**Kick-off memo: driverless load-carrying vehicle for leaf-tobacco cartons**

Our customer is an integrator who is fitting out one cigarette factory. It needs an automatic guided vehicle that fetches one palletised carton at a time and hands it over sideways, left or right, to fixed conveyors. Fork trucks do this now, in aisles that people also walk. We expect to build 40 a year.

**Load and stations**
- Payload 1,000 kg, pallet included.
- Pallet 1,100 mm in the direction of transfer by 1,450 mm, on four runners 150 mm wide and 433 mm apart that lie along the transfer.
- Station conveyors stand 705 mm high, within 3 mm. Pallets arrive up to 35 mm out of line.
- Transfer within 10 s. The load must stay put if power fails.

**Route**
- 1 m/s, slopes of 2 %, hollows of 5 mm.
- The floor carries 30 mm magnetic tape and radio tags.
- At most 1,750 mm wide, 2,400 mm long and 1,200 mm high without the load. It must turn within a radius of 2.2 m.
- At most 1,100 kg empty, for the site's goods lift.

**People**
- It must notice people ahead. If it touches anyone at any side, it must stop before anything hard reaches them.
- Safety functions to ISO 13849-1, performance level d.
- An attendant must be able to drive it off an obstacle, and to tow it when it is dead.

**Energy**
- Four hours' work between charges.
- The dock has two sprung contacts, one above the other, 64 mm apart and centred 430 mm above the floor. Each presses with 100 N and carries 50 A.
- One person must be able to change the battery without a crane.

Leaf scraps and dust fall on everything, indoors.

We are a steel fabricator with a small machine shop. This volume repays no press tools, and two fitters with a hoist assemble each vehicle.

---

**1. Load cases**

Laden, the vehicle weighs about 1.9 t. Rolling drag of 350 N, a 2 % slope (370 N) and 0.3 m/s² (570 N) ask 1.3 kN at the tyre. Stability is worst when the payload's middle crosses the deck's edge, 730 mm off the centre line. The load stops see their worst case when a pallet runs on to one at full speed: 7.3 kN.

**2. One steered drive wheel, and castors that float**

Two driven wheels at mid-length would turn in less room, but need two motors, gearboxes and brakes. One wheel that steers 90° each way, 1,400 ahead of two fixed wheels, pivots the vehicle about the rear axle's middle. The far bumper corner then sweeps 1.94 m, inside the 2.2 m allowed.

Three wheels alone would tip. At the deck's edge the payload stands 412 outside the line from drive wheel to rear wheel: 9.8 kN × 0.412 = 4.0 kN m, against about 1.8 kN m from the vehicle's own weight. So a castor stands under each front corner, and takes about 4 kN of the 5 kN that it is rated for.

Rigid castors would lift the drive wheel over a hollow. Each therefore slides on a spring of 440 N and 20 N/mm, and meets stop nuts after 8 mm. A 7 mm hollow costs the drive wheel about 0.3 kN of some 4.1 kN, unladen.

**3. A roller deck, level with the stations**

A lifting table would need stations that the vehicle can drive under; these are fixed conveyors. Nine driven rollers, 100 × 2.5 tube, put their tops at 704. Even with the whole payload spread along one roller, the tube sees 9,810 × 1,640 / 8 / 18,200 = 110 MPa.

The pitch is 165.1, thirteen chain links, so each loop between neighbouring rollers closes without a tensioner. Moving the load takes about 7 % of its weight, or 35 N m at the roller. The 370 W gearmotor gives 2.36 × 35 × 0.9 = 74 N m.

Nylon guides leave the pallet 16 a side. Their flared ends add 27, which catches one 43 out of line.

Leaf falls through any roller deck. Three trays below slide out sideways, and a sheet apron roofs the stop mechanism.

**4. Stops that rise when power fails**

The roller brake cannot keep a pallet from sliding on the rollers. A buffered bar therefore stands at each side, in line with a runner. Springs raise it and an actuator pulls it down 50, so a dead vehicle holds its load. Two 25 mm rods carry each bar: 7,300 N × 122 mm over two sections of 1,520 mm³ gives 293 MPa. Normalised C45 yields at 305, so they are 42CrMo4, quenched and tempered, which yields at 750.

**5. The drive leg**

The motor lies back over the wheel, so the leg reaches only 186 to each side of the steering axis. Two spur stages give 39.7:1. At 3,000 rpm that is 0.99 m/s, and 4.8 × 39.7 × 0.95 = 181 N m against the 160 needed.

The gear case, milled from 6061 plate, is also the leg. At 40 a year a casting pattern for it is not worth having. The three wheel centres do share one, with two cores. The gears inside are case-hardened 16MnCr5.

**6. Steering**

A crossed roller bearing, 90 × 210, takes the wheel's load and its tilting moment in one row. Turning the laden tyre on the spot asks about 8.8 kN × 0.6 × 25 mm = 130 N m. The gearmotor and a 22/88 gear pair give 1.27 × 300 × 0.8 = 305 N m; it is rated at 200 and limited to 250 in service. An absolute encoder reads the gear through a pinion of its own. The leg's cables bend in a free loop on a shelf, so slip rings are not needed. On a dead vehicle a hand crank turns the steering. It goes down through a plugged hole in the cabinet's top into a hexagon in the motor's rear end, and asks 130 / (300 × 0.8) = 0.5 N m.

**7. Touching people**

The 6 N m brake gives 6 × 39.7 / 0.125 = 1.9 kN; with the rolling drag that is at least 1.05 m/s² laden on the level. From 1 m/s the vehicle stops in 0.6 m, more than any bumper can fold. It therefore runs at 1 m/s only when nearly straight and with the ultrasonic sensors clear for 2 m. Otherwise it keeps to 0.25 m/s: 6 mm to switch and 61 to stop, or 70 down the slope.

Solid foam would bottom out early, so the bumpers are hollow and ribbed. The ends have 96 mm of air. The sides have 26, and speed falls with steering angle to suit.

**8. Energy**

Level running takes 350 W at the tyre, about 600 W in all. Four 12 V, 100 Ah blocks hold 4.8 kWh, and 80 % of that lasts about 6 h. The blocks sit in a tray on ball bearings that rolls out to the left. The rear contacts are dead until their own contactor closes.

**9. Frame and skin**

Two 60 × 120 × 4 box rails, cross members and six posts are welded and coated as one. Sheet covers close it, laser-cut and folded, so no press tool is needed.

**Making**
- Frame, posts and beams: sawn and laser-cut S235, drilled in jigs, MIG-welded, powder-coated.
- Covers and cabinet: DC01, 1.5 and 2 mm, with cut edges brushed before folding.
- Shafts and gears: turned and hobbed; bearing seats ground.
- Gear case, gear cover and charging block: milled.
- Wheel centres: sand-cast iron, turned.
- Bumpers: self-skinning foam, poured into simple moulds.
- Bought: motors, amplifiers, bearings, chains, sprockets, tyres, castors, batteries, sensors, switchgear.

**Assembly**
1. Fit bumpers, castors, floor sensors and rear wheels to the coated frame.
2. Fit the cabinet back, cable ducts and tested electrical plate. The left duct takes the 48 V cables, the right one most signals.
3. With the frame on stands, lift the finished drive unit in from below; its two dowels find their holes in the bridge, and six M12 bolts hold it.
4. Lay the cable loop from above, then lower the deck frame on with the hoist.
5. Swing in the rollers one by one; each also comes out alone for service, once the guards, the guides and its own chains, sprocket and rear bearing are off.
6. Fit guides, chains and trays, and roll in the battery.
7. Set the castor stop nuts on a level floor, then close the covers.

**Check against the brief**
- Size: met, 1,560 × 2,140, and 1,070 high to the aerial tips.
- Turning radius: met, 1.94 m.
- Empty mass: met by estimate, 910 kg of the 1,100 allowed. That sums the pieces, to which the cables add a little; to be weighed.
- Payload and slope: met by calculation, with 13 % of torque in hand.
- Speed: missed by 1 %, 0.99 m/s at the motor's rated 3,000 rpm. That stays, if the customer agrees: 35 rpm more would be lost again to 0.2 mm of tyre wear, and would ask for a higher safety trip. Among people: missed, 0.25 m/s; the customer must be asked whether its rounds allow that, and has not answered yet.
- Pallet out of line: met, 43 mm against 35, if the vehicle itself stops within the other 8; to be tested.
- Transfer time: about 8 s (1,280 mm at 0.22 m/s, plus the stop); to be tested.
- Station height: met at rest on new tyres, 704. Missed as the payload crosses the edge, which sinks 8 × 412 / 545 = 6 mm at the pallet's middle, and 10 at its front end, until the castor meets its nuts. A ramped 7 mm floor plate under each castor there must cut the 8 mm to 1, and the 10 to 10 / 8 = 1.25. That leaves 704 − 1.25 − 702 = 0.75 for the tyres' squash and wear, so a wear limit, or shims above the wheels, must be worked out. The plates must be shimmed to the floor under the drive wheel, and the nuts reset before its tyre has worn by 1 mm, or the only braked wheel loses its grip. To be tried at a station.
- Hollows of 5 mm: met by calculation away from the stations' floor plates, as long as the stop nuts are reset as the tyre wears.
- Load held without power: met by the springs while the load is on board; they lift each bar with 47 N to spare, and the actuator yields at 25. Missed halfway across the edge: the bar cannot rise there, only the roller brake holds the load, and nothing yet brakes the station's rollers. The station must brake them too when the link drops; that has to be worked out with the integrator, and then tested.
- Stopping on contact: met by calculation at 0.25 m/s and below, with 76 of 96 mm used at the ends and about 20 of 26 at the sides. Missed at 1 m/s, and for a touch on the body above the strips, which end 137 high. A second tier of strips on hollow foam must cover the ends and the side covers; its fit round ultrasonic sensors, lamps, panel and dock has to be worked out. The deck's sides must stay open for the load, so a hand there is still not felt: a light curtain along each side, muted while a load crosses, has to be worked out. The switch travel is to be proved on the first bumper.
- People ahead: three ultrasonic sensors at each end; their coverage is to be tested. Someone who steps in closer than 0.6 m at full speed, or 0.7 m down a slope, is still hit; this is the main remaining risk. The safety controller must therefore hold 0.25 m/s wherever people walk, and allow 1 m/s only in closed aisles, by a safe signal still to be worked out.
- Performance level d: parts chosen for it; the whole is to be assessed.
- Driving off an obstacle: met, by a hand pendant whose enabling switch passes over the pressed strips, at 0.05 m/s at most.
- Towing: a lever behind the left cover releases the brake, and its switch takes the torque off the steering motor. A wheel left at an angle would pull the vehicle aside, so the hand crank then sets it straight, in 75 turns from full lock. The crank, with a shank 300 long, is to come with each vehicle, but is not in the model yet. To be tested with the wheel left at an angle.
- Four hours' work: about 6 h estimated; to be tested.
- Tape and tags: a tape sensor at each end and one tag reader, 25 above the floor; to be tested on the site's floor.
- Leaf and dust: trays and apron under the rollers; to be tried in service.
- Dock contacts: met for height and current, two strips at 398 and 462 high, on 25 mm² leads fused at 63 A. They lie 98 inside the rear bumper's face, so the customer must say whether the dock's contacts reach that far over it.
- Battery change: missed as long as there is no trolley. About 140 kg roll out on four ball bearings, 165 above the floor; the trolley must meet them there, across the side bumper, and is still to be designed. To be tried by one person.
- Known cost in service: the drive unit comes out only downward, with the vehicle lifted by its four lugs.

**Open points, not yet in the model that follows**
- Holding up release: speed limit and the customer's word on it, upper strips, light curtains, station brakes, floor plates, tyre wear limit, dock's reach, hand crank, battery trolley.
- Can wait: the customer's word on 0.99 m/s.

design.py (build123d, millimetres) builds the pieces and their assembly, and ends with product, the parts list, where each made piece names the folder of its shop programs. Its other words: bodies: what moves as one, the first standing still; joins: how the copies of a body hold; joints: a tree, each at 0 in the pose drawn; couples: gears, screws, belts and cables; rolls: how it runs on the floor; springs: their two ends; cables: drawn only; order: each copy with the way it comes from, and how far; show: about six seconds of the product at work; along: threaded on before the wire is fixed; carries: the load of its use; yearly: how many are made in a year; spec: the ratings, loads, sizes and flows of such a product; drives: what moves each axis; tools: tool points with their payload; tolerances: datums, sizes and fits that matter, by piece. Part 1 of 6:

FILE: design.py
"""Roller-deck guided vehicle for leaf-tobacco cartons: one steered drive wheel, two rear wheels, nine rollers, two load stops.

x runs across the vehicle, y from the front face to the rear, z up from the floor.
"""

import functools
import math

from build123d import *


# Body
WIDTH, LENGTH = 1460, 1900
HALF = WIDTH / 2
SKIN, CORNER_R = 2, 20  # covers, and the inside radius of their upright corners
SKIRT_Z, GUARD_Z, GUARD_TOP, CABINET_TOP = 162, 567, 840, 965
CABINET_D, REAR_SEAM, REAR_GUARD_D = 160, 1740, 90
SEAM = 3
EDGE_BREAK = 0.3  # large sheets that hands meet are brushed before they are folded and coated; with edge=0 a sheet is as the laser leaves it
COVER_FLANGE, FLANGE_HALF = 22, HALF - 90  # stiffens the free edges of the end covers
CABINET_SCREW_Y, CABINET_SCREW_Z = 120, (326, 817)
RECESS_HALF, RECESS_Z, RECESS_D, RECESS_SPLAY = 265, 720, 70, 55
RECESS_H = CABINET_TOP - SKIN - RECESS_Z
SLOPE_L = math.hypot(RECESS_D, RECESS_H)
LAMP_X, LAMP_W, LAMP_H, LAMP_D, LAMP_SCREWS = 525, 180, 105, 16, 130
FRONT_LAMP_Z, REAR_LAMP_Z = 568, 450
SONAR_X, SONAR_Z, SONAR_W, SONAR_H = (-LAMP_X, 0, LAMP_X), 238, 100, 56
RADIO_X, RADIO_Y, RADIO_W, RADIO_SCREWS = -460, 115, 150, 90
SIDE_T, SIDE_LIP, HEM = 1.5, 27, 18
FASTENER_Y, FASTENER_Z = 1160, 230
REAR_STOP_X, REAR_STOP_Z = 620, 785
BUTTON_HOLE = 22.3  # IEC 60947-5-1 panel hole

# Operator panel: u across, v up the slope
PANEL_W, PANEL_H, PANEL_T, PANEL_V, PANEL_LAP = 484, 205, 4, 123, 15
GASKET_T, GASKET_GAP = 3, 2  # foam, as cut and as squeezed
PANEL_SCREWS = [(u * (PANEL_W / 2 - 7), v * (PANEL_H / 2 - 7)) for u in (-1, 0, 1) for v in (-1, 1)]
DISPLAY_U, DISPLAY_W, DISPLAY_H = -125, 180, 160
DISPLAY_SCREWS = [(u * (DISPLAY_W / 2 - 6), v * (DISPLAY_H / 2 - 6)) for u in (-1, 1) for v in (-1, 1)]
SCREEN_W, SCREEN_H, SCREEN_V = 122, 88, 22
BUTTONS = [(u, v) for v in (40, -12, -64) for u in (12, 66)]
PENDANT_U, PENDANT_V, PENDANT_W, PENDANT_H, PENDANT_D = 172, 4, 76, 176, 38
HOLDER_T, HOLDER_LIP, HOLDER_PLAY, HOLDER_SCREWS = 1.5, 10, 0.5, (-45, 15)
SOCKET_U, SOCKET_V = 108, -68
ENABLE_V, PENDANT_STOP_V = 44, 71  # enabling switch and stop button on the pendant's far side

# Bumper
BUMPER_Z, BUMPER_H, BUMPER_END, BUMPER_SIDE, BUMPER_R, BUMPER_EDGE = 30, 115, 130, 60, 60, 8
CARRIER_H, CARRIER_T, CARRIER_Z = 50, 8, 90
END_CARRIER_L, SIDE_CARRIER_L = 1300, 1500
END_BOLTS, SIDE_BOLTS, ACCESS_D = (-400, -150, 150, 400), (-620, -200, 200, 620), 15
SWITCH_INSET, SWITCH_T, SWITCH_H, SWITCH_Z = 6, 6, 100, 37  # switch strips behind the whole flat of the face, so that no push passes them by
BACKING_T, STRIP_BACK = 2, SWITCH_INSET + SWITCH_T  # a firm backing, on which a strip switches after 3 to 6 of travel
FOAM_WALL, FOAM_RIB, FOAM_ROOF, CHAMBERS = 6, 8, 12, 8  # each length is hollow and folds up on a leg
END_LEAD, SIDE_LEAD, LEAD_Z, LEAD_HOLE = 330, 440, 125, 10  # where a strip's lead passes the rail

# Frame
RAIL_W, RAIL_H, RAIL_T, RAIL_R = 60, 120, 4, 8
FRAME_X, FRAME_Y, FRAME_Z = 720, 10, 40
FRAME_L, FRAME_TOP, INNER_X = LENGTH - 2 * FRAME_Y, FRAME_Z + RAIL_H, FRAME_X - RAIL_W
RAIL_X, RAIL_Z = FRAME_X - RAIL_W / 2, FRAME_Z + RAIL_H / 2
CROSS_Y = (590, 1490)
POST, POST_T, POST_R = 60, 5, 10
POST_Y = (CABINET_D + POST / 2, CROSS_Y[0], 1845)
DECK_Z, STRINGER_T = 563, 10
POST_H, STRINGER_L = DECK_Z - STRINGER_T - FRAME_TOP, POST_Y[2] - POST_Y[0] + POST
BACK_SCREW_Z, BOSS_Z = (200, 520), (250, 500)
UPRIGHT_W, UPRIGHT_D, UPRIGHT_T, UPRIGHT_TOP = RAIL_W - 2 * RAIL_R, 35, 3, 950  # the cabinet stands by these on the side rails
PIN_X, PIN_Y, PIN_D, PIN_HOLE = 711, (450, 1550), 5, 6
BASE_T, BASE_Z = 4, 48
BASE_L = CROSS_Y[1] - CROSS_Y[0] - RAIL_W
BULKHEAD_Y, BULKHEAD_TOP, PLUG_X, PLUG_Z, PLUG_SCREWS = CROSS_Y[0] + POST / 2, 515, -430, 470, 60
ISOLATOR_X, LEVER_X, ISOLATOR_Z = -540, -615, 330  # within a hand's reach once the left cover is off
DUCT_W, DUCT_Z, DUCT_Y = 40, 448, (150, 1870)
LUG_Y, LUG_W, LUG_UP, LUG_T, LUG_HOLE = (420, 1400), 60, 45, 12, 26  # for shackles: lifting and towing
STRUT, STRUT_T, STRUT_Z, STRUT_ANGLE = 40, 3, 440, 40
BOSS_H = 8
BRACKET_T, BRACKET_HOLES, BRACKET_Z, SENSOR_Z = 4, 100, 110, 25
EARTH_TRAIL, EARTH_BEND = 60, 20  # the earthing straps bend over and trail on the floor
KEEPER_T = 20

# Wheels
WHEEL_D, WHEEL_W, RIM_D, RIM_BORE, RIM_PILOT, WEB_T, HUB_D = 250, 80, 200, 170, 18, 20, 96
AXLE_Z = WHEEL_D / 2
STEER_Y, WHEELBASE, TRACK = 280, 1400, 1100
REAR_Y = STEER_Y + WHEELBASE
REAR_BORE, REAR_OD, REAR_B = 35, 72, 17  # bearing 6207
AXLE_BORE, AXLE_SEAT = 20.5, REAR_BORE - 0.02  # the outer rings turn and are tight; the inner ones slide on and are clamped
FORK_GAP, FORK_T, FORK_W, FORK_L, FORK_TOP_T, FORK_Z = 100, 10, 140, 190, 12, 282
AXLE_PILOT, AXLE_COLLAR_D, AXLE_BUSH_L, AXLE_BUSH_PLAY = 6, 44, 22, 0.4  # the wheel enters its fork with 4 to spare; a bush slides in through the outer cheek and takes that up
FORK_BOLTS = [(x, y) for x in (-24, 24) for y in (-70, 70)]
HOUSING_W, HOUSING_T, HOUSING_Y = 184, 8, (1470, 1860)
CASTOR_Y, CASTOR_H, CASTOR_D, CASTOR_W, CASTOR_TRAIL, CASTOR_PIN = POST_Y[0], 140, 100, 50, 45, 20
CASTOR_PLATE, CASTOR_SEAT_T = (135, 110, 6), 15
CASTOR_BOLTS = [(u * 105 / 2, v * 80 / 2) for u in (-1, 1) for v in (-1, 1)]  # EN 12532 top plate

# Castor suspension. Each castor floats on a soft spring, 440 N and 20 N/mm, so the drive wheel keeps 3.8 of the empty vehicle's 4.1 kN in a hollow of 7.
# Only a payload at the deck's edge brings it on to its stop nuts, which are set on a level floor, and again as the tyre wears.
CASTOR_RISE, CASTOR_DROP, STUD_X, STUD_L = 8, 8, 50, 140
STEM_D, STEM_PLAY, STEM_L, STEM_SCREW, STEM_Z = 35, 0.06, 165, (16, 35, 33.6), CASTOR_H + CASTOR_SEAT_T  # screw ISO 10642: thread, length, head
STEM_BUSH = (STEM_D, 39, 26, 47, 2)  # bore, outside, length, and the flange's diameter and thickness
COIL_D, COIL_WIRE, COIL_TURNS, COIL_FREE, COIL_L = 48, 5, 4, 74, 52
CASTOR_BARREL_D, CASTOR_BARREL_H, CASTOR_COLLAR, CASTOR_BARREL_Z = 50, 100, 14, STEM_Z + COIL_L + STEM_BUSH[4]
ARM_W, ARM_T, ARM_HOLE, ARM_NOSE, ARM_Z = 55, 30, 45, 35, CASTOR_BARREL_Z + CASTOR_COLLAR

# Traction gearbox. Lengths along the axle count from the wheel's middle.
FAST_M, PINION_N, LAY_GEAR_N, FAST_SHIFT = 1.5, 16, 101, 0.3
SLOW_M, LAY_PINION_N, OUTPUT_N, SLOW_SHIFT = 2, 14, 88, 0.4
BACKLASH = 0.1
LAY_UP = SLOW_M * (LAY_PINION_N + OUTPUT_N) / 2
MOTOR_UP = LAY_UP + FAST_M * (PINION_N + LAY_GEAR_N) / 2
CASE_X, CASE_T, CASE_WALL, COVER_T = 46, 77, 26, 23
FLOOR_X, COVER_X = CASE_X + CASE_WALL, CASE_X + CASE_T
CASE_R, POCKET_R, POCKET_UP, CASE_SHOULDER, CASE_UP, CASE_TOP_W = 110, 92, 120, 150, 280, 124
RING_R, RING_CORD, GROOVE_W, GROOVE_DEEP, SCREW_R = 95.5, 2.4, 3, 1.9, 103
INNER_TAPER = (45, 85, 20.75, 16, 19, 9.4, 19, 14.931, 13.06, -129.426, 143.826)  # 30209: bore, outside, width, widths of cup and cone, and its rollers as its maker gives them
OUTER_TAPER = (35, 72, 24.25, 19, 23, 8.7, 17, 13.856, 11.931, -114.539, 129.395)  # 32207
LAY_BEARING = (20, 42, 12)  # 6004
WHEEL_SEAL, MOTOR_SEAL = (42, 62, 7), (35, 52, 7)  # DIN 3760; the inner cone passes clear over the one's track, the motor pinion clear through the other's lip
SEAL_DROP, SEAL_LEAD, SEAL_SHOULDER = 1.75, 5, 40  # DIN 3760 lead-in on the shafts, 20 degrees
SHIM_T, SHIM_BLANK, SHIM_BORE = 2, 3, 86  # under the cap's flange; ground to the gap measured there, plus 0.05 to 0.1 of end play
SPACER_T = 2
ANVIL_HOLE, SEALING_CAP = 24, (28, 7)  # an anvil backs the layshaft while its second bearing is pressed on; a rubber-cased cap then shuts the hole
DOWEL_SLOT = (8, 6.02, 15)  # long, wide, deep: the cover's second dowel only clocks it
SEAT_D, GEAR_SEAT_D, SEAT_PLAY, COLLAR_D, COLLAR_X, LAY_BORE = 35, 40, 0.02, 52, 79, 20.04
INNER_CUP_X, OUTPUT_X, OUTPUT_FACE, OUTPUT_HUB, CONE_SPACER = 56, 96, 24, 56, (40.2, 46, 30)
LAY_TEETH_X, LAY_FACE, PINION_X, PINION_FACE, SHANK_D, SHANK_L, SHANK_PLAY = 94, 14, 76, 18, 12, 20, 0.01
WHEEL_KEY, OUTPUT_KEY, LAY_KEY = (10, 8, 56), (12, 8, 25), (6, 6, 16)  # DIN 6885 A: wide, high, long
MOTOR_FLANGE, MOTOR_PILOT, MOTOR_HOLES, MOTOR_D, MOTOR_L, BRAKE_L = 110, 80, 92, 104, 162, 42
LEG_BOLTS = [(CASE_X + x, y) for x in (16, 61) for y in (-35, 35)]
LEG_DOWELS, LEG_GRIP = [(CASE_X + CASE_T / 2, y) for y in (-18, 18)], 11
LEG_DOWEL_FIT = {"size": "H7", "position": 0.02}  # both carry the steering torque; each pair of holes is reamed in one clamping
OIL_PLUGS, BREATHER = [(40, 68), (-84, 0)], (180, 50)  # filler at the oil's level, and drain
INNER_CONE_X, OUTER_CONE_X = INNER_CUP_X + INNER_TAPER[2], COVER_X + CONE_SPACER[2]
OUTER_CUP_X, CAP_X = OUTER_CONE_X + OUTER_TAPER[2], COVER_X + COVER_T + SHIM_T
CAP_SPIGOT, CAP_SPIGOT_L, CAP_FLANGE, CAP_FLANGE_T, CAP_D, CAP_L, CAP_SCREW_R, PULLER_ROOM = 84, 14, 122, 10, 88, 38, 54, 3
CAP_GROOVE_D, CAP_GROOVE_W, CAP_GROOVE_Z, RING_LEAD = CAP_SPIGOT - 2 * GROOVE_DEEP, 3.15, -10, 1  # the O-ring seals on the spigot, whatever the shim; its lead-in has 30 degrees
WASHER_D, WASHER_T, LOCK_WASHER = 56, 6, (13, 19.5, 2.5)

# Steering
STEER_M, STEER_N, STEER_PINION_N, STEER_BACKLASH = 3, 88, 22, 0.2
STEER_A = STEER_M * (STEER_N + STEER_PINION_N) / 2
GEAR_Z, GEAR_FACE, GEAR_BOSS, GEAR_BORE, PLATE_BORE = AXLE_Z + CASE_UP, 22, 3, 26, 70
SLEW_BORE, SLEW_OD, SLEW_H, SLEW_PITCH, SLEW_INNER, SLEW_OUTER, SLEW_N, SLEW_SINK = 90, 210, 25, 147.5, 112, 187, 12, 8.6  # bolted crossed roller bearing, size 148
SLEW_Z, SLEW_RECESS, SLEW_SEAT, SLEW_SPIGOT = GEAR_Z + GEAR_FACE + GEAR_BOSS, 3, SLEW_OD + 0.1, SLEW_BORE - 0.12
INNER_LAND, OUTER_LAND, SLEW_RELIEF, SLEW_GAP = SLEW_PITCH - 11.5, SLEW_PITCH + 10.5, SLEW_OD + 2, 2  # each face touches its own ring only
PLATE_Z, PLATE_T, PLATE_W, PLATE_L = SLEW_Z + SLEW_H - SLEW_RECESS, 20, 500, 230
PLATE_TOP = PLATE_Z + PLATE_T
BRIDGE_BOLT_X, BRIDGE_BOLT_Y, BRIDGE_DOWEL_Y = 232, (-90, 0, 90), 45
BAR_X, BAR_W, BAR_T, BAR_L, CHEEK_X, CHEEK_T = 245, 70, 20, 260, 265, 10
STEER_PILOT, STEER_HOLES, STEER_SHAFT, STEER_KEY = 76, 72, 20, (6, 6, 32)
STEER_PINION_FACE, STEER_PINION_L = 24, 44
CRANK_HEX, CRANK_HOLE, CRANK_MOUTH = 6, 22, 6  # a hand crank goes down through the cabinet's top into the steering motor's rear end
ENCODER_D, ENCODER_PILOT, ENCODER_SHAFT, ENCODER_SHOULDER, ENCODER_KEY = 58, 36, 12, 15, (4, 4, 16)
ENCODER_FACE_SCREWS_R, ENCODER_FACE, ENCODER_PINION_L, ENCODER_WASHER_D, ENCODER_WASHER_T = 24, 14, 30, 20, 4
ENCODER_CUP, ENCODER_FLANGE, ENCODER_FLANGE_T, ENCODER_FLOOR, ENCODER_HOLES = 76, 104, 6, 5, 64  # the cup's bore in the plate lets the pinion through
STEER_RANGE, LIMIT_ANGLE, STOP_ANGLE, DOG_R, DOG_D, STOP_SLEEVE_L = 90, 92, 100, 117, 16, 12
MAST_D, MAST_T, MAST_R, MAST_Z, MAST_REACH = 28, 2, 56, 540, 100  # turns with the leg and pays its cables out into a loop on the shelf
MAST_FOOT, MAST_FOOT_T, MAST_SCREWS, MAST_H = 64, 4, 48, MAST_Z - GEAR_Z - GEAR_FACE
MAST_GROMMET = (27.2, 22.4, 33, 15, 8)  # bore before it is stretched, throat, outside, length on the tube and beyond it
SHELF_Z, SHELF_X, SHELF_Y, HORN_W = 526, (-470, 130), (250, 740), 30
HORN_Y, SHELF_LEDGE, SHELF_NUT = STEER_Y + BAR_L / 2 + CHEEK_T + HORN_W / 2, 30, (5, 16, 6)
DRIVE_PLUG_X, DRIVE_PLUG_Y, DRIVE_PLUG_L, DRIVE_PLUG_SCREWS, LOOP_Y = -400, 335, 90, 60, 710

# Roller deck
ROLLER_D, ROLLER_T, ROLLER_Z, ROLLER_N = 100, 2.5, 654, 9
CHAIN_PITCH, CHAIN_ROLLER, SPROCKET_N, LOOP_SPAN, DRIVE_SPAN, DRIVE_ANGLE = 12.7, 8.51, 18, 13, 29, 40  # ISO 606 08B-1
ROLLER_PITCH = LOOP_SPAN * CHAIN_PITCH
ROLLER_X = [(ROLLER_N // 2 - k) * ROLLER_PITCH for k in range(ROLLER_N)]
LEDGE_SCREWS = [(k * ROLLER_PITCH, BULKHEAD_Y + SKIN + SHELF_LEDGE / 2) for k in (-2.5, 0.5)]  # the cable shelf's, reached between the rollers
DECK_FRONT, DECK_REAR, ROLLER_GAP = 210, 1812, 12  # the opening between the guards
WEB_Y, STEP_Y, PILLOW_Y, ROLLER_FRONT = 170, 227, 196, 232  # the front rail is a stair, with the pillow blocks on its ledge
DECK_MID, ROLLER_L = (DECK_FRONT + DECK_REAR) / 2, DECK_REAR - ROLLER_GAP - ROLLER_FRONT
DECK_HALF, DECK_T, DECK_R, FOOT_W, TOP_W = 727, 5, 6, 52, 48
DECK_H, FOOT_HOLE, TOP_HOLE = GUARD_TOP - SKIN - DECK_Z, 30, 30
DECK_SCREW_X, DECK_SCREW_Y = (675, 703), (STEP_Y + FOOT_HOLE, DECK_REAR - FOOT_HOLE)
GUARD_SCREW_X, GUARD_SCREW_Y, TAB_W = [k * ROLLER_PITCH for k in (-3.5, -1.5, 1.5, 3.5)], (PILLOW_Y, DECK_REAR + TOP_HOLE), 30
PILLOW_BORE, PILLOW_H, PILLOW_BOLTS, PILLOW_FOOT, PILLOW_RING = 20, 33.3, 95, (127, 38, 14), (-12.7, 18.3)  # UCP204
LEDGE_Z, GUSSET_T, WELD_NUT = ROLLER_Z - PILLOW_H, 8, (10, 17, 8)
JOURNAL_D, STUB_D, STUB_IN, DISC_T, DISC_AT, DISC_PLAY = 25, 28, 22, 12, 4, 0.4
UNIT_BOLTS, UNIT_FLANGE, UNIT_RING, UNIT_RING_Z = 99, 14, 34.1, 1.7  # UCFL205
STUB_OUT, IDLE_OUT = ROLLER_GAP + DECK_T + UNIT_RING_Z, ROLLER_FRONT - PILLOW_Y - PILLOW_RING[1]
SPROCKET_Y, SPROCKET_L, ROWS, SPROCKET_KEY = 1857, 36, (7, 28), (8, 7, 28)
DECK_MOTOR_X = ROLLER_X[0] - DRIVE_SPAN * CHAIN_PITCH * math.cos(math.radians(DRIVE_ANGLE))
DECK_MOTOR_Z = ROLLER_Z - DRIVE_SPAN * CHAIN_PITCH * math.sin(math.radians(DRIVE_ANGLE))
DECK_MOTOR_HOLES, DECK_MOTOR_PILOT, HANGER_T, HANGER_Z, HANGER_BOLTS = 90, 70, 10, 596, (-70, 0, 70)
GAP_X = ROLLER_X[1] + ROLLER_PITCH / 2  # midway between the outer two rollers
BEAM_X, BEAM_W, BEAM_H, BEAM_T, BEAM_Y = 591, 80, 40, 4, (STEP_Y - DECK_T, DECK_REAR + DECK_T)
BEAM_END_T, BEAM_SCREWS, BEAM_SCREW_Z = 10, 140, 591
TRAY_HALF, TRAY_W, TRAY_T, TRAY_H, TRAY_GAP = 665, 415, 1.2, 26, 2
APRON_W, APRON_UP, APRON_SCREWS = 224, 36, 184  # the apron and the trays' end lips close the outer rollers' nips to 4
GUIDE_L, GUIDE_H, GUIDE_DEEP, GUIDE_T, GUIDE_Z, GUIDE_BOLTS = 1280, 50, (70, 30), 2, 733, (-450, 0, 450)  # 4 over the rollers
STRIP_T, STRIP_SINK, FLARE_L, FLARE_ANGLE = 30, 16.5, 100, 15
SLEEVE_D = 12  # carries each guide screw's pull past the nylon and through the hollow rail
STRIP_HOLE, STRIP_COUNTERBORE, STRIP_SLOT = SLEEVE_D + 1, 18, 8  # the middle sleeve fixes the nylon, which swells and shrinks along slots at the outer two
PHOTOCELL_X, PHOTOCELL_Z = (-705, -520, 0, 520, 705), 784  # the outer two watch the deck's edges, and the rollers' encoder counts the pallet from there to the middle
LINK_X, LINK_H, LINK_SCREWS = 643, 22, 56

STOP_Y, STOP_L, STOP_W, STOP_H, STOP_Z, STROKE, BUFFER_T = 1228, 140, 30, 40, 705, 50, 15
ROD_D, ROD_PLAY, ROD_L, ROD_Y, ACTUATOR_SCREWS = 25, 0.08, 225, 52, 56
BUSH_D, BUSH_FLANGE, BARREL_OD, BARREL_HOLE, BARREL_H = 28, 1.5, 40, 38, 120
STOP_BUSH = (ROD_D, BUSH_D, 21.5, 35, BUSH_FLANGE)
BARREL_TOP = DECK_Z + (BARREL_H - BEAM_H) / 2
SPRING_D, SPRING_WIRE, SPRING_COILS, SPRING_FREE = 32, 2, 12, 180  # 0.5 N/mm
SPRING_L = STOP_Z - BARREL_TOP - BUSH_FLANGE
TRAY_Y = [STOP_Y + s * ((APRON_W - TRAY_W) / 2 + k * (TRAY_W + TRAY_GAP)) for s, k in ((-1, 2), (-1, 1), (1, 1))]

# Battery and electrics
BLOCK_W, BLOCK_L, BLOCK_H, BATTERY_Y = 172, 330, 220, 850
BLOCK_GAP, PAD_T, PAD_W, PAD_L, DIVIDER_L = 6, 8, 25, 700, 180  # foam takes up the blocks' tolerance and swelling
BLOCK_X = [(k - 1.5) * (BLOCK_W + BLOCK_GAP) for k in range(4)]
RUNNER_W, RUNNER_H, RUNNER_T, RUNNER_L, RUNNER_Y, MOUTH_L, MOUTH_ANGLE = 60, 50, 5, 1420, 204, 40, 20
CRATE_T, CRATE_L, CRATE_WALL, CRATE_END, CRATE_EAR, CRATE_LIFT = 3, 880, 90, 170, 45, 3
CRATE_HALF, CRATE_IN = BLOCK_L / 2 + BLOCK_GAP + CRATE_T, BLOCK_X[3] + BLOCK_W / 2 + BLOCK_GAP
TRACK_Z = FRAME_TOP + RUNNER_T
CRATE_Z, LOCK_X, LOCK_Y, CLAMP_X, CLAMP_S, CLAMP_T = TRACK_Z + CRATE_LIFT, 378, 158, CRATE_IN + 28, 30, 2
TRAY_WHEEL, TRAY_WHEEL_X = (10, 35, 11), 405  # bearing 6300
HANDLE_D, HANDLE_T, HANDLE_X, HANDLE_Z, HANDLE_Y = 25, 2, -418, 65, (-180, 250)  # its long end meets a post if the tray comes the wrong way round
BATTERY_STOP, CATCH_X, CATCH_BUSH = 20, 600, (16, 25, 21)  # the catch stops a wheel's screw head while all four wheels are still on the runners
PORTAL_HALF, PORTAL_TOP, BACK_FLANGE, BACK_PLAY, BACK_KICK, CASTOR_NOTCH = 290, 525, 60, 1, (5, 15), (160, 18)
GEAR_PLATE_Y, GEAR_PLATE_T, GEAR_PLATE_HALF, GEAR_PLATE_Z = 152, 6, 650, (535, 945)
STANDOFFS = [(x, z) for x in (-635, -80, 80, 635) for z in (550, 930)]
DEVICES = {  # wide, high, deep, terminals, then x and z of each copy on the electrical plate
    "traction amplifier": (120, 170, 52, 8, (-555, 825)),
    "small amplifier": (90, 120, 44, 6, (-410, 850), (-410, 690)),
    "contactor": (64, 70, 52, 4, (-570, 640), (-300, 610)),
    "precharge": (80, 50, 30, 4, (-305, 765)),
    "fuse block": (110, 100, 36, 10, (-195, 610)),
    "isolator": (50, 64, 46, 2),
    "brake lever": (44, 100, 30, 2),
    "converter": (90, 110, 36, 4, (145, 620)),
    "computer": (180, 160, 50, 10, (535, 830)),
    "safety controller": (100, 150, 50, 22, (385, 835)),
    "sounder": (54, 54, 30, 1, (-195, 722)),
}
DEVICE_FOOT, TERMINAL_PITCH, TERMINAL_H = 3, 17, 8
BOARD_W, BOARD_H, BOARD_T, BOARD_X, BOARD_Z, BOARD_LIFT = 170, 110, 1.6, 295, 620, 14
BOARD_HOLES = [(u * (BOARD_W / 2 - 5), v * (BOARD_H / 2 - 5)) for u in (-1, 1) for v in (-1, 1)] + [(0, -35), (0, 35)]
BOARD_PLUGS = {  # middle of each keyed socket, and its poles
    **{name: (12.5 * (k - 5.5), -46, 3) for k, name in enumerate([f"{kind} {n + 1}" for kind, count in (("limit", 2), ("status", 4), ("photocell", 5), ("bus", 1)) for n in range(count)])},
    "supply": (-68, 46, 2), "enable": (-46, 8, 2), "stop 1": (-52, 46, 5), "stop 2": (-33, 46, 5), "link 1": (-15, 46, 4), "link 2": (1, 46, 4),
    **{name: (15 + 11 * k, 46, 2) for k, name in enumerate(("lamp 1", "lamp 2", "lamp 3", "lamp 4", "coil", "sounder"))},
}
DIN_X, DIN_Z, DIN_L, DIN_SCREWS = 515, 660, 244, 224  # EN 60715 top-hat rail, 35 x 7.5
CHARGE_Z, CHARGE_W, CHARGE_H, CHARGE_T = 430, 200, 150, 20
CONTACT_L, CONTACT_W, CONTACT_T, CONTACT_SINK, CONTACT_V, CONTACT_SCREWS = 150, 36, 5, 3, 32, 100
PILLAR, LUG_PALM, LUG_REACH, LUG_BARREL, SPRING_WASHER = (6.6, 16, 25), 2.5, 18, 27, (6.4, 14, 1.5)  # a terminal clamps copper on copper, with no nylon in its grip
CHARGE_SCREWS = [(u * (CHARGE_W / 2 - 12), v * (CHARGE_H / 2 - 12)) for u in (-1, 1) for v in (-1, 1)]

# The load
PALLET_W, PALLET_L, PALLET_H, CARTON, CARTON_Y = 1100, 1450, 90, (1115, 690, 725), 1110

PITCH = {3: 0.5, 4: 0.7, 5: 0.8, 6: 1, 8: 1.25, 10: 1.5, 12: 1.75, 14: 2, 16: 2, 20: 2.5}
CLEAR = {3: 3.4, 4: 4.5, 5: 5.5, 6: 6.6, 8: 9, 10: 11, 12: 13.5, 14: 15.5, 16: 17.5, 20: 21}
WIDE = {4: 5.5, 5: 6.6, 6: 8, 8: 12}  # holes that take up the tolerance of a weldment or a fold
KEYSEAT = {4: 2.5, 6: 3.5, 8: 4, 10: 5, 12: 5}  # DIN 6885: depth in the shaft by the key's width
CLINCH = {4: (5.4, 7.9, 2), 6: (8.7, 11, 4)}  # shank, body, height
STANDOFF_D = {3: 4.2, 5: 7.1}
LEAD_IN = 0.5
BEARING_FIT, LAY_FIT, CUP_FIT, GEAR_FIT, TYRE_FIT = 0.02, 0.012, 0.05, 0.04, 0.3  # interferences on the diameter
X, Y, Z = Vector(1, 0, 0), Vector(0, 1, 0), Vector(0, 0, 1)
UP, DOWN = (Align.CENTER, Align.CENTER, Align.MIN), (Align.CENTER, Align.CENTER, Align.MAX)
CUT = Mode.SUBTRACT
SIDES = (-1, 1)


# ---------------------------------------------------------------- sketches and places that many pieces use

def at(x, y, z, way=Z, across=None):
    """A place whose z points along way."""
    return Plane((x, y, z), x_dir=across or (Z if abs(way.X) > 0.9 else X), z_dir=way).location


def polar(radius, degrees):
    return radius * math.cos(math.radians(degrees)), radius * math.sin(math.radians(degrees))


def square(side):
    return [(u * side / 2, v * side / 2) for u in SIDES for v in SIDES]


def folded(points, t, r):
    """Section of a folded sheet: one face runs through the points, the metal lies to its left, r is the inside radius."""
    face = [Vector(*p) for p in points]
    ways = [(b - a).normalized() for a, b in zip(face, face[1:])]
    lefts = [Z.cross(w) for w in ways]
    mitres = [lefts[0], *((a + b) / (1 + a.dot(b)) for a, b in zip(lefts, lefts[1:])), lefts[-1]]
    back = [p + m * t for p, m in zip(face, mitres)]
    with BuildSketch() as section:
        Polygon(*face, *back[::-1], align=None)
        for p, q, a, b in zip(face[1:], back[1:], ways, ways[1:]):
            inner, outer = (q, p) if a.cross(b).Z > 0 else (p, q)
            fillet(section.vertices().sort_by_distance(inner)[0], r)
            fillet(section.vertices().sort_by_distance(outer)[0], r + t)
    return section.sketch


def cut_edges(sheet):
    """The edges of a sheet's outline and cut-outs, on both faces and round its bends."""
    faces = sheet.faces().sort_by(SortBy.AREA)
    skin = faces[-2:]
    for face in skin:
        skin.extend([other for other in faces if other not in skin
                     and any(face.normal_at(e @ 0.5).dot(other.normal_at(e @ 0.5)) > 0.99 for e in set(face.edges()) & set(other.edges()))])
    rims = [e for face in skin for e in face.edges() if not e.is_closed]
    return [e for e in rims if rims.count(e) == 1]


def box_section(w, h, t, r):
    with BuildSketch() as section:
        RectangleRounded(w, h, r)
        RectangleRounded(w - 2 * t, h - 2 * t, r - t, mode=CUT)
    return section.sketch


def half_section(*points):
    """Radius and height of each corner, ready to revolve about Z."""
    with BuildSketch(Plane.XZ) as section:
        Polygon(*points, align=None)
    return section.sketch


def stepped(start, *steps, bore=0, edge=LEAD_IN):
    """Half section of a turned piece from its diameters and the heights at which they end; ends and bore are chamfered."""
    outside, z = [], start
    for d, end in steps:
        outside += [(d / 2, z), (d / 2, end)]
        z = end
    (r0, _), (r1, _), r = outside[0], outside[-1], bore / 2
    inside = [(r + edge, z), (r, z - edge), (r, start + edge), (r + edge, start)] if bore else [(0, z), (0, start)]
    return half_section((r0 - edge, start), (r0, start + edge), *outside[1:-1], (r1, z - edge), (r1 - edge, z), *inside)


def tapped_hole(d, depth):
    """Half section of a blind tapped hole, down from z = 0, with the drill's run-out."""
    core, floor = round(d - PITCH[d], 1) / 2, depth + 3 * PITCH[d]
    return half_section((0, 0), (d / 2, 0), (d / 2, -depth), (core, -depth), (core, -floor), (0, -floor))


def seat(d, depth):
    """Half section of a bored seat, down from z = 0, with its lead-in."""
    return half_section((0, 0), (d / 2 + LEAD_IN, 0), (d / 2, -LEAD_IN), (d / 2, -depth), (0, -depth))


def cutter(section):
    with BuildPart() as tool:
        revolve(section, Axis.Z)
    return tool.part


def annulus(inside, outside):
    with BuildSketch() as ring:
        Circle(outside / 2)
        Circle(inside / 2, mode=CUT)
    return ring.sketch


def pair(apart):
    return [(s * apart / 2, 0) for s in SIDES]


def device_screws(kind):
    w, h = DEVICES[kind][:2]
    return [(u, s * (h / 2 + 7)) for u in ((8 - w / 2, w / 2 - 8) if w > 100 else (0,)) for s in SIDES]


def tip_d(module, teeth, shift=0):
    return module * (teeth + 2 + 2 * shift)


def gear_outline(module, teeth, shift=0, backlash=BACKLASH):
    """20 degree involute teeth, one of them on +x."""
    pressure, pitch_r = math.radians(20), module * teeth / 2
    base, tip, root = pitch_r * math.cos(pressure), tip_d(module, teeth, shift) / 2, pitch_r - (1.25 - shift) * module
    half = (math.pi / 2 + 2 * shift * math.tan(pressure) - backlash / module) / teeth + math.tan(pressure) - pressure
    low = max(base, root)
    radii = [low + (tip - low) * f for f in (0, 0.1, 0.35, 0.65, 1)]
    flank = [(r, math.degrees(half - math.tan(math.acos(base / r)) + math.acos(base / r))) for r in radii]
    step, foot = 360 / teeth, flank[0][1]
    edges = []
    for k in range(teeth):
        rise, fall = ([polar(r, k * step + s * a) for r, a in flank] for s in SIDES)
        edges += [Edge.make_spline([Vector(p) for p in side]) for side in (rise, fall)]
        edges += [Edge.make_line(rise[-1], fall[-1]), Edge.make_line(polar(root, k * step + foot), polar(root, (k + 1) * step - foot))]
        if root < base:
            edges += [Edge.make_line(polar(root, k * step + s * foot), side[0]) for s, side in zip(SIDES, (rise, fall))]
    return Face(Wire(edges))


def keyway(bore, key):
    """Section of the keyway in a hub, on +x."""
    with BuildSketch() as slot:
        Rectangle(bore / 2 - KEYSEAT[key[0]] + key[1] + 0.3, key[0], align=(Align.MIN, Align.CENTER))
    return slot.sketch


def keyseat(d, z, key):
    """Where a key lies on a shaft of diameter d along Z."""
    return Plane((d / 2 - KEYSEAT[key[0]], 0, z), x_dir=Z, z_dir=X)


SLOPE = Plane((0, SKIN, RECESS_Z), x_dir=X, z_dir=(0, -RECESS_H, RECESS_D))
CHEEK = Plane((RECESS_HALF, SKIN, RECESS_Z), x_dir=SLOPE.y_dir, z_dir=Vector(RECESS_SPLAY, 0, RECESS_H).cross(SLOPE.y_dir) * -1)
CHEEK_TRIM = SKIN * math.tan(math.acos(abs(CHEEK.z_dir.dot(SLOPE.z_dir))) / 2)
SLEW_SCREWS = {circle: [polar(circle / 2, k * 360 / SLEW_N) for k in range(SLEW_N)] for circle in (SLEW_INNER, SLEW_OUTER)}
COVER_SCREWS = [(up + u, v) for up, first in ((POCKET_UP, -90), (0, 90)) for u, v in (polar(SCREW_R, first + 45 * k) for k in range(5))] + [(POCKET_UP / 2, s * SCREW_R) for s in SIDES]
COVER_DOWELS = [(POCKET_UP / 4, SCREW_R), (POCKET_UP * 3 / 4, -SCREW_R)]
CAP_SCREWS = [polar(CAP_SCREW_R, 30 + 60 * k) for k in range(6)]
LIMITS = [polar(DOG_R, 90 + s * (LIMIT_ANGLE + math.degrees(math.asin(DOG_D / 2 / DOG_R)))) for s in SIDES]  # the dog's edge reaches a switch's middle at LIMIT_ANGLE
STEER_STOPS = [polar(DOG_R, 90 + s * (STOP_ANGLE + 2 * math.degrees(math.asin(DOG_D / 2 / DOG_R)))) for s in SIDES]  # screw heads on sleeves, which the dog meets at STOP_ANGLE


# ---------------------------------------------------------------- frame: MIG-welded, powder-coated as one

def make_side_rail():
    with BuildPart() as rail:
        extrude(Plane.XZ * box_section(RAIL_W, RAIL_H, RAIL_T, RAIL_R), FRAME_L / 2, both=True)
        with Locations(*[at(0, y, CARRIER_Z - RAIL_Z, -X) for y in SIDE_BOLTS]):
            Hole(CLEAR[8] / 2)
            Cylinder(ACCESS_D / 2, RAIL_W, align=UP, mode=CUT)  # the bolt's head passes the inner wall and bears on the outer one
        with Locations(at(0, SIDE_LEAD, LEAD_Z - RAIL_Z, X)):
            Hole(LEAD_HOLE / 2)
    return rail.part


def cross_rail(bumper_bolts):
    with BuildPart() as rail:
        extrude(Plane.YZ * box_section(RAIL_W, RAIL_H, RAIL_T, RAIL_R), INNER_X, both=True)
        with Locations(*[at(s * BRACKET_HOLES / 2, 0, BRACKET_Z - RAIL_Z, Y) for s in SIDES]):
            Cylinder(4 / 2, RAIL_W, align=UP, mode=CUT)  # M4, for a sensor bracket or the earthing straps
        for x in bumper_bolts:
            with Locations(at(x, 0, CARRIER_Z - RAIL_Z, Y)):
                Hole(CLEAR[8] / 2)
                Cylinder(ACCESS_D / 2, RAIL_W, align=UP, mode=CUT)
        if bumper_bolts:
            with Locations(at(END_LEAD, 0, LEAD_Z - RAIL_Z, Y)):
                Hole(LEAD_HOLE / 2)
    return rail.part


def make_end_rail():
    return cross_rail(END_BOLTS)


def make_cross_member():
    return cross_rail(())


def make_post():
    with BuildPart() as post:
        extrude(box_section(POST, POST, POST_T, POST_R), POST_H)
        with Locations(at(0, 0, DUCT_Z + DUCT_W / 2 - FRAME_TOP, X)):
            Hole(5 / 2)  # M5, for the cable duct
        with Locations(*[at(0, 0, z - FRAME_TOP, -Y) for z in BACK_SCREW_Z]):
            Cylinder(8 / 2, POST, align=UP, mode=CUT)  # M8, for the cabinet
    return post.part


def make_stringer():
    with BuildPart() as bar:
        Box(POST, STRINGER_L, STRINGER_T, align=(Align.CENTER, Align.MIN, Align.CENTER))
        with Locations(*[(x - RAIL_X, y - CABINET_D) for x in DECK_SCREW_X for y in DECK_SCREW_Y]):
            Hole(8 / 2)  # M8, for the deck
        with Locations(*[(PIN_X - RAIL_X, y - CABINET_D) for y in PIN_Y]):
            Hole(PIN_HOLE / 2)  # for the pins that the side cover hangs by
    return bar.part


def make_base_plate():
    with BuildPart() as plate:
        with BuildSketch():
            Rectangle(2 * INNER_X, BASE_L)
            with GridLocations(2 * INNER_X - 120, BASE_L - 120, 2, 2):
                Circle(10, mode=CUT)  # drains
        extrude(amount=BASE_T)
    return plate.part


def make_bulkhead():
    (left, right), high = SHELF_X, SHELF_Z - FRAME_TOP
    with BuildPart() as wall:
        with BuildSketch():
            Rectangle(2 * (RAIL_X + 10), BULKHEAD_TOP - FRAME_TOP, align=(Align.CENTER, Align.MIN))
            with Locations(*[(s * (INNER_X - DUCT_W / 2 - 1), DUCT_Z - FRAME_TOP - 4) for s in SIDES]):
                Rectangle(DUCT_W + 8, 3 * DUCT_W, align=(Align.CENTER, Align.MIN), mode=CUT)
            with Locations((PLUG_X, PLUG_Z - FRAME_TOP)):
                Circle(40 / 2, mode=CUT)
                with Locations(*pair(PLUG_SCREWS)):
                    Circle(CLEAR[4] / 2, mode=CUT)
            with Locations(*[(x + u, ISOLATOR_Z - FRAME_TOP + v) for x, kind in ((ISOLATOR_X, "isolator"), (LEVER_X, "brake lever")) for u, v in device_screws(kind)]):
                Circle(CLEAR[4] / 2, mode=CUT)
        extrude(amount=SKIN)
        ledge = [(high - SHELF_LEDGE, SKIN), (high, SKIN), (high, -SHELF_LEDGE)]  # carries the cable shelf
        extrude(Plane.YZ.offset(left) * folded(ledge[::-1], SKIN, SKIN), right - left, dir=X)
        with Locations(*[at(x, high, BULKHEAD_Y + SKIN - y, Y) for x, y in LEDGE_SCREWS]):
            Hole(6 / 2, SKIN)
    return wall.part


def make_bridge_cheek():
    front, rear, high = COVER_FLANGE + 6 - STEER_Y, CROSS_Y[0] + RAIL_W / 2 - RAIL_R - STEER_Y, PLATE_TOP - FRAME_TOP
    with BuildPart() as cheek:
        with BuildSketch():
            Polygon((front, 0), (rear, 0), (rear, 40), (BAR_L / 2, high), (-BAR_L / 2, high), (front, 40), align=None)
            with Locations((HORN_Y - STEER_Y, 0)):
                Rectangle(HORN_W, SHELF_Z - FRAME_TOP, align=(Align.CENTER, Align.MIN))  # carries the cable shelf
            with BuildSketch(mode=Mode.PRIVATE) as window:
                Polygon((front + 80, 55), (rear - 100, 55), (BAR_L / 2 - 35, high - 60), (35 - BAR_L / 2, high - 60), align=None)
                fillet(window.vertices(), 25)
            add(window.sketch, mode=CUT)
        extrude(amount=CHEEK_T / 2, both=True)
        with Locations(at(HORN_Y - STEER_Y, SHELF_Z - FRAME_TOP, 0, Y)):
            add(cutter(tapped_hole(5, 12)), mode=CUT)
    return cheek.part


def make_bridge_bar():
    """The wheel's load presses the steering plate against its underside; the drive unit comes out downward."""
    with BuildPart() as bar:
        Box(BAR_W, BAR_L, BAR_T)
        with Locations(*[(BRIDGE_BOLT_X - BAR_X, y) for y in BRIDGE_BOLT_Y]):
            Hole(12 / 2)  # M12
        with Locations((BRIDGE_BOLT_X - BAR_X, BRIDGE_DOWEL_Y)):
            Hole(8.5 / 2)  # a dowel finds this before the bolts go in
    return bar.part


def make_bridge_strut():
    """Takes the wheel's side force from a cheek's top down to the side rail."""
    span = INNER_X - CHEEK_X - CHEEK_T / 2
    with BuildPart() as strut:
        extrude(Plane.YZ * box_section(STRUT, STRUT, STRUT_T, 2 * STRUT_T), span, both=True)
        Box(span, 2 * span, 2 * STRUT, rotation=(0, 0, STRUT_ANGLE), mode=Mode.INTERSECT)
    return strut.part


SHELF_SCREWS = [(s * CHEEK_X, HORN_Y) for s in SIDES] + LEDGE_SCREWS


def make_cable_shelf():
    """Screwed down; it slides back off the angle encoder once the front debris tray is out."""
    (left, right), (front, rear), horn = SHELF_X, SHELF_Y, CHEEK_X + CHEEK_T
    with BuildPart() as shelf:
        with BuildSketch() as plan:
            Polygon((left, front), (horn, front), (horn, STEER_Y + BAR_L / 2 + 2 * HORN_W), (right, rear), (left, rear), align=None)
            with Locations((0, STEER_Y)):
                Circle(MAST_REACH + 15, mode=CUT)
            fillet(plan.vertices(), 15)
            with Locations(*[(DRIVE_PLUG_X + u, DRIVE_PLUG_Y) for u, _ in pair(DRIVE_PLUG_SCREWS)]):
                Circle(CLEAR[4] / 2, mode=CUT)
            with Locations(*SHELF_SCREWS):
                Circle(WIDE[5] / 2, mode=CUT)
        extrude(amount=SKIN)
    return shelf.part


def make_castor_arm():
    """Welded to a front post; the origin lies on the castor's axis, on the underside."""
    with BuildPart() as arm:
        with Locations((-ARM_NOSE, 0)):
            Box(ARM_NOSE + INNER_X - TRACK / 2, ARM_W, ARM_T, align=(Align.MIN, Align.CENTER, Align.MIN))
        Hole(ARM_HOLE / 2)
        with Locations((STUD_X, 0)):
            Hole(CLEAR[12] / 2)
    return arm.part


def make_castor_barrel():
    """Goes up through the arm to its shoulder; welded, and then bored for a bush at each end."""
    with BuildPart() as barrel:
        revolve(stepped(-CASTOR_BARREL_H, (CASTOR_BARREL_D, CASTOR_COLLAR - CASTOR_BARREL_H), (ARM_HOLE - 0.2, 0)), Axis.Z)
        Hole(STEM_BUSH[1] / 2)
    return barrel.part


def make_lifting_lug():
    with BuildPart() as lug:
        with BuildSketch():
            Rectangle(LUG_W, LUG_UP, align=(Align.CENTER, Align.MAX))
            Circle(LUG_W / 2)
            Circle(LUG_HOLE / 2, mode=CUT)
        extrude(amount=LUG_T / 2, both=True)
    return lug.part


def make_wheel_housing():
    w, low = HOUSING_W / 2, FRAME_TOP - FORK_Z
    with BuildPart() as housing:
        with BuildSketch(Plane.XZ.offset(REAR_Y - HOUSING_Y[1])):
            add(folded([(-w, low), (-w, 0), (w, 0), (w, low)], HOUSING_T, 10))
        extrude(amount=HOUSING_Y[1] - HOUSING_Y[0])
        with Locations(*FORK_BOLTS):
            Hole(CLEAR[12] / 2)
    return housing.part


def make_battery_runner():
    """The tray's wheels run on its foot; its upright flares at the ends. y points toward the tray."""
    t, end, flare = RUNNER_T, RUNNER_L / 2, MOUTH_L * math.tan(math.radians(MOUTH_ANGLE))
    fold = end - MOUTH_L - 5 * t
    with BuildPart() as runner:
        extrude(Plane.YZ * folded([(0, RUNNER_H), (0, 0), (RUNNER_W, 0)], t, t), fold, both=True)
        extrude(Plane.XY.offset(3 * t) * folded([(-end, -flare), (MOUTH_L - end, 0), (end - MOUTH_L, 0), (end, -flare)], t, t), RUNNER_H - 3 * t, dir=Z)
        with BuildSketch():
            Rectangle(RUNNER_L, RUNNER_W, align=(Align.CENTER, Align.MIN))
            Rectangle(2 * (fold + t), 6 * t, mode=CUT)
        extrude(amount=t)
        with Locations(*[(s * LOCK_X, RUNNER_Y - LOCK_Y) for s in SIDES]):
            Hole(CLEAR[6] / 2)
        with Locations(at(CATCH_X, 0, t + TRAY_WHEEL[1] / 2, Y)):
            Hole((CATCH_BUSH[0] + 0.5) / 2)
    return runner.part


def make_battery_stop():
    with BuildPart() as bar:
        Box(BATTERY_STOP, 2 * (CRATE_HALF + 6), BATTERY_STOP, align=(Align.MIN, Align.CENTER, Align.MIN))
    return bar.part


def make_keeper():
    nose, high = HALF - SIDE_T - RAIL_X, FASTENER_Z - FRAME_TOP
    with BuildPart() as keeper:
        with BuildSketch():
            Polygon((-15, 0), (15, 0), (15, high - 30), (nose, high - 15), (nose, high + 15), (5, high + 15), (-15, high - 30), align=None)
        extrude(amount=KEEPER_T / 2, both=True)
        with Locations(at(nose, high, 0, X)):
            add(cutter(tapped_hole(8, 18)), mode=CUT)
    return keeper.part


def make_sensor_bracket():
    with BuildPart() as bracket:
        with BuildSketch():
            RectangleRounded(BRACKET_HOLES + 30, BRACKET_Z - SENSOR_Z + 20, 5, align=(Align.CENTER, Align.MIN))
            with Locations(*[(s * BRACKET_HOLES / 2, BRACKET_Z - SENSOR_Z) for s in SIDES]):
                SlotCenterToCenter(10, CLEAR[4], rotation=90, mode=CUT)  # sets the sensor's height
            with Locations(*[(s * BRACKET_HOLES / 2, 10) for s in SIDES]):
                Circle(4 / 2, mode=CUT)  # M4
        extrude(amount=BRACKET_T)
    return bracket.part


# ---------------------------------------------------------------- bumper: self-skinning foam, bonded to steel carriers

def bumper_plan(inset):
    """Plan of the ring that lies inset from the bumper's face, about the vehicle's middle."""
    with BuildSketch() as plan:
        RectangleRounded(2 * (FRAME_X + BUMPER_SIDE - inset), FRAME_L + 2 * (BUMPER_END - inset), BUMPER_R - inset)
    return plan.sketch


def band(inset, thick):
    with BuildSketch() as plan:
        add(bumper_plan(inset))
        add(bumper_plan(inset + thick), mode=CUT)
    return plan.sketch


@functools.cache
def bumper_ring():
    back = CARRIER_T + FOAM_WALL
    with BuildPart() as ring:
        extrude(bumper_plan(0), BUMPER_H)
        fillet(ring.edges().filter_by(Plane.XY), BUMPER_EDGE)
        Box(2 * FRAME_X, FRAME_L, BUMPER_H, align=UP, mode=CUT)
        extrude(band(SWITCH_INSET, SWITCH_T + BACKING_T), SWITCH_Z + SWITCH_H - BUMPER_Z, mode=CUT)  # slot for the switch strips and their backing, open below
        with BuildSketch():  # chambers between thin ribs, open below
            add(bumper_plan(STRIP_BACK + BACKING_T + FOAM_WALL))
            Rectangle(2 * (FRAME_X + back), FRAME_L + 2 * back, mode=CUT)
            with GridLocations(2 * FRAME_X / CHAMBERS, 0, CHAMBERS - 1, 1):
                Rectangle(FOAM_RIB, 2 * LENGTH, mode=CUT)
            with GridLocations(0, FRAME_L / CHAMBERS, 1, CHAMBERS + 1):
                Rectangle(2 * WIDTH, 1.5 * FOAM_RIB, mode=CUT)
        extrude(amount=BUMPER_H - FOAM_ROOF, mode=CUT)
    return ring.part


END_STRETCH, SIDE_STRETCH = (Pos(0, -FRAME_L / 2), 2 * WIDTH, BUMPER_END), (Pos(FRAME_X, 0) * Rot(0, 0, 90), FRAME_L, BUMPER_SIDE)

def stretch(ring, place, length, depth):
    """What lies of a ring at place, with its back on y = 0 and its face toward -y."""
    with BuildPart() as piece:
        add(ring.moved(place.inverse()))
        Box(length, depth + 1, BUMPER_H, align=(Align.CENTER, Align.MAX, Align.MIN), mode=Mode.INTERSECT)
    return piece.part


def bumper_section(place, length, depth, carrier, bolts, lead):
    top = CARRIER_Z + CARRIER_H / 2 - BUMPER_Z
    with BuildPart() as foam:
        add(stretch(bumper_ring(), place, length, depth))
        Box(carrier, 2 * CARRIER_T, top, align=UP, mode=CUT)
        with Locations(*[(x, 0) for x in bolts]):
            Box(14, 2 * (CARRIER_T + FOAM_WALL), top - 15, align=UP, mode=CUT)  # room for the bolts' tips
        with Locations((lead, 0)):
            Box(LEAD_HOLE, 2 * (depth - STRIP_BACK - BACKING_T), BUMPER_H - FOAM_ROOF, align=UP, mode=CUT)
    return foam.part


def make_end_bumper():
    return bumper_section(*END_STRETCH, END_CARRIER_L, END_BOLTS, END_LEAD)


def make_side_bumper():
    with BuildPart() as foam:
        add(bumper_section(*SIDE_STRETCH, SIDE_CARRIER_L, SIDE_BOLTS, SIDE_LEAD))
        with BuildSketch(Plane.YZ):  # seam across the middle
            Rectangle(2 * BUMPER_SIDE + 2, 2 * BUMPER_H + 2)
            RectangleRounded(2 * (BUMPER_SIDE - SEAM), 2 * (BUMPER_H - SEAM), BUMPER_EDGE - SEAM, mode=CUT)
        extrude(amount=SEAM, both=True, mode=CUT)
    return foam.part


def make_switch_strip(where):
    with BuildPart() as ring:
        extrude(band(SWITCH_INSET, SWITCH_T), SWITCH_H)
    return stretch(ring.part, *where)


def backing(where, lead):
    with BuildPart() as ring:
        extrude(band(STRIP_BACK, BACKING_T), SWITCH_H)
    with BuildPart() as sheet:
        add(stretch(ring.part, *where))
        with Locations(at(lead, 0, SWITCH_H / 2, Y)):
            Hole(LEAD_HOLE / 2)
    return sheet.part


def make_end_backing():
    return backing(END_STRETCH, END_LEAD)


def make_side_backing():
    return backing(SIDE_STRETCH, SIDE_LEAD)


def carrier(length, bolts):
    with BuildPart() as bar:
        Box(length, CARRIER_T, CARRIER_H)
        with Locations(*[at(x, 0, 0, Y) for x in bolts]):
            Hole(8 / 2)  # M8
    return bar.part


def make_end_carrier():
    return carrier(END_CARRIER_L, END_BOLTS)


def make_side_carrier():
    return carrier(SIDE_CARRIER_L, SIDE_BOLTS)


# ---------------------------------------------------------------- wheels

def wheel_section(*bore, stock=0):
    """Half section of the iron wheel centre; bore gives the inside from the middle to the +z face. The casting has stock on rim and faces."""
    w, web, rim, lean, r = WHEEL_W / 2, WEB_T / 2, (RIM_D + TYRE_FIT) / 2, 2, 4
    half = [*bore, (HUB_D / 2, w), (HUB_D / 2 + lean, web + r), (HUB_D / 2 + lean + r, web), (RIM_BORE / 2 - lean - r, web), (RIM_BORE / 2 - lean, web + r), (RIM_BORE / 2, w), (rim - 1, w), (rim, w - 1)]
    if stock:
        half = [*bore, (HUB_D / 2 - 0.2, w + stock), *half[len(bore) + 1:-3], (RIM_BORE / 2 + 0.2, w + stock), (RIM_D / 2 + stock, w + stock)]
        return half_section(*half, (RIM_D / 2 + stock + 1, 0), *[(x, -z) for x, z in half[::-1]])
    pilot = [(rim, RIM_PILOT - w), (rim - 0.3, RIM_PILOT - w - 1), (rim - 0.3, 1 - w), (rim - 1.3, -w)]  # starts the tyre's band square
    return half_section(*half, *pilot, *[(x, -z) for x, z in half[-3::-1]])


def make_drive_wheel():
    r, w = SEAT_D / 2, WHEEL_W / 2
    with BuildPart() as wheel:
        revolve(wheel_section((r, w - LEAD_IN), (r + LEAD_IN, w)), Axis.Z)
        extrude(keyway(SEAT_D, WHEEL_KEY), w, both=True, mode=CUT)
    return wheel.part


def make_rear_wheel():
    r, w = (REAR_OD - BEARING_FIT) / 2, WHEEL_W / 2
    with BuildPart() as wheel:
        revolve(wheel_section((r - 4, w - REAR_B), (r, w - REAR_B), (r, w - LEAD_IN), (r + LEAD_IN, w)), Axis.Z)
    return wheel.part


def make_rear_axle():
    end, shoulder = WHEEL_W / 2 + AXLE_PILOT, WHEEL_W / 2 - REAR_B
    with BuildPart() as axle:
        revolve(stepped(-end, (AXLE_SEAT, -shoulder), (43, shoulder), (AXLE_SEAT, end), bore=AXLE_BORE), Axis.Z)
    return axle.part


def make_axle_collar():
    with BuildPart() as collar:
        revolve(stepped(0, (AXLE_COLLAR_D, (FORK_GAP - WHEEL_W) / 2), bore=REAR_BORE + 0.1), Axis.Z)
    return collar.part


def make_axle_bush():
    """Slides in the outer cheek; the bolt clamps it, both inner rings and the collar to the inner cheek. z = 0 on the bearing."""
    with BuildPart() as bush:
        revolve(stepped(0, (AXLE_COLLAR_D, AXLE_BUSH_L), bore=AXLE_BORE), Axis.Z)
        with Locations(at(0, 0, 0, -Z)):
            add(cutter(seat(REAR_BORE + 0.1, AXLE_PILOT + 2)), mode=CUT)
    return bush.part


def make_fork_top():
    with BuildPart() as top:
        with BuildSketch():
            RectangleRounded(FORK_W, FORK_L, 6)
            with Locations(*FORK_BOLTS):
                Circle(12 / 2, mode=CUT)  # M12
        extrude(amount=FORK_TOP_T)
    return top.part


def fork_cheek(hole):
    high, w = FORK_Z - FORK_TOP_T - AXLE_Z, FORK_L / 2 - 10
    with BuildPart() as cheek:
        with BuildSketch() as outline:
            Polygon((-36, -32), (-36, 32), (high, w), (high, -w), align=None)
            fillet(outline.vertices().group_by(Axis.X)[0], 28)
            Circle(hole / 2, mode=CUT)
        extrude(amount=FORK_T)
    return cheek.part


def make_fork_cheek():
    return fork_cheek(CLEAR[20])
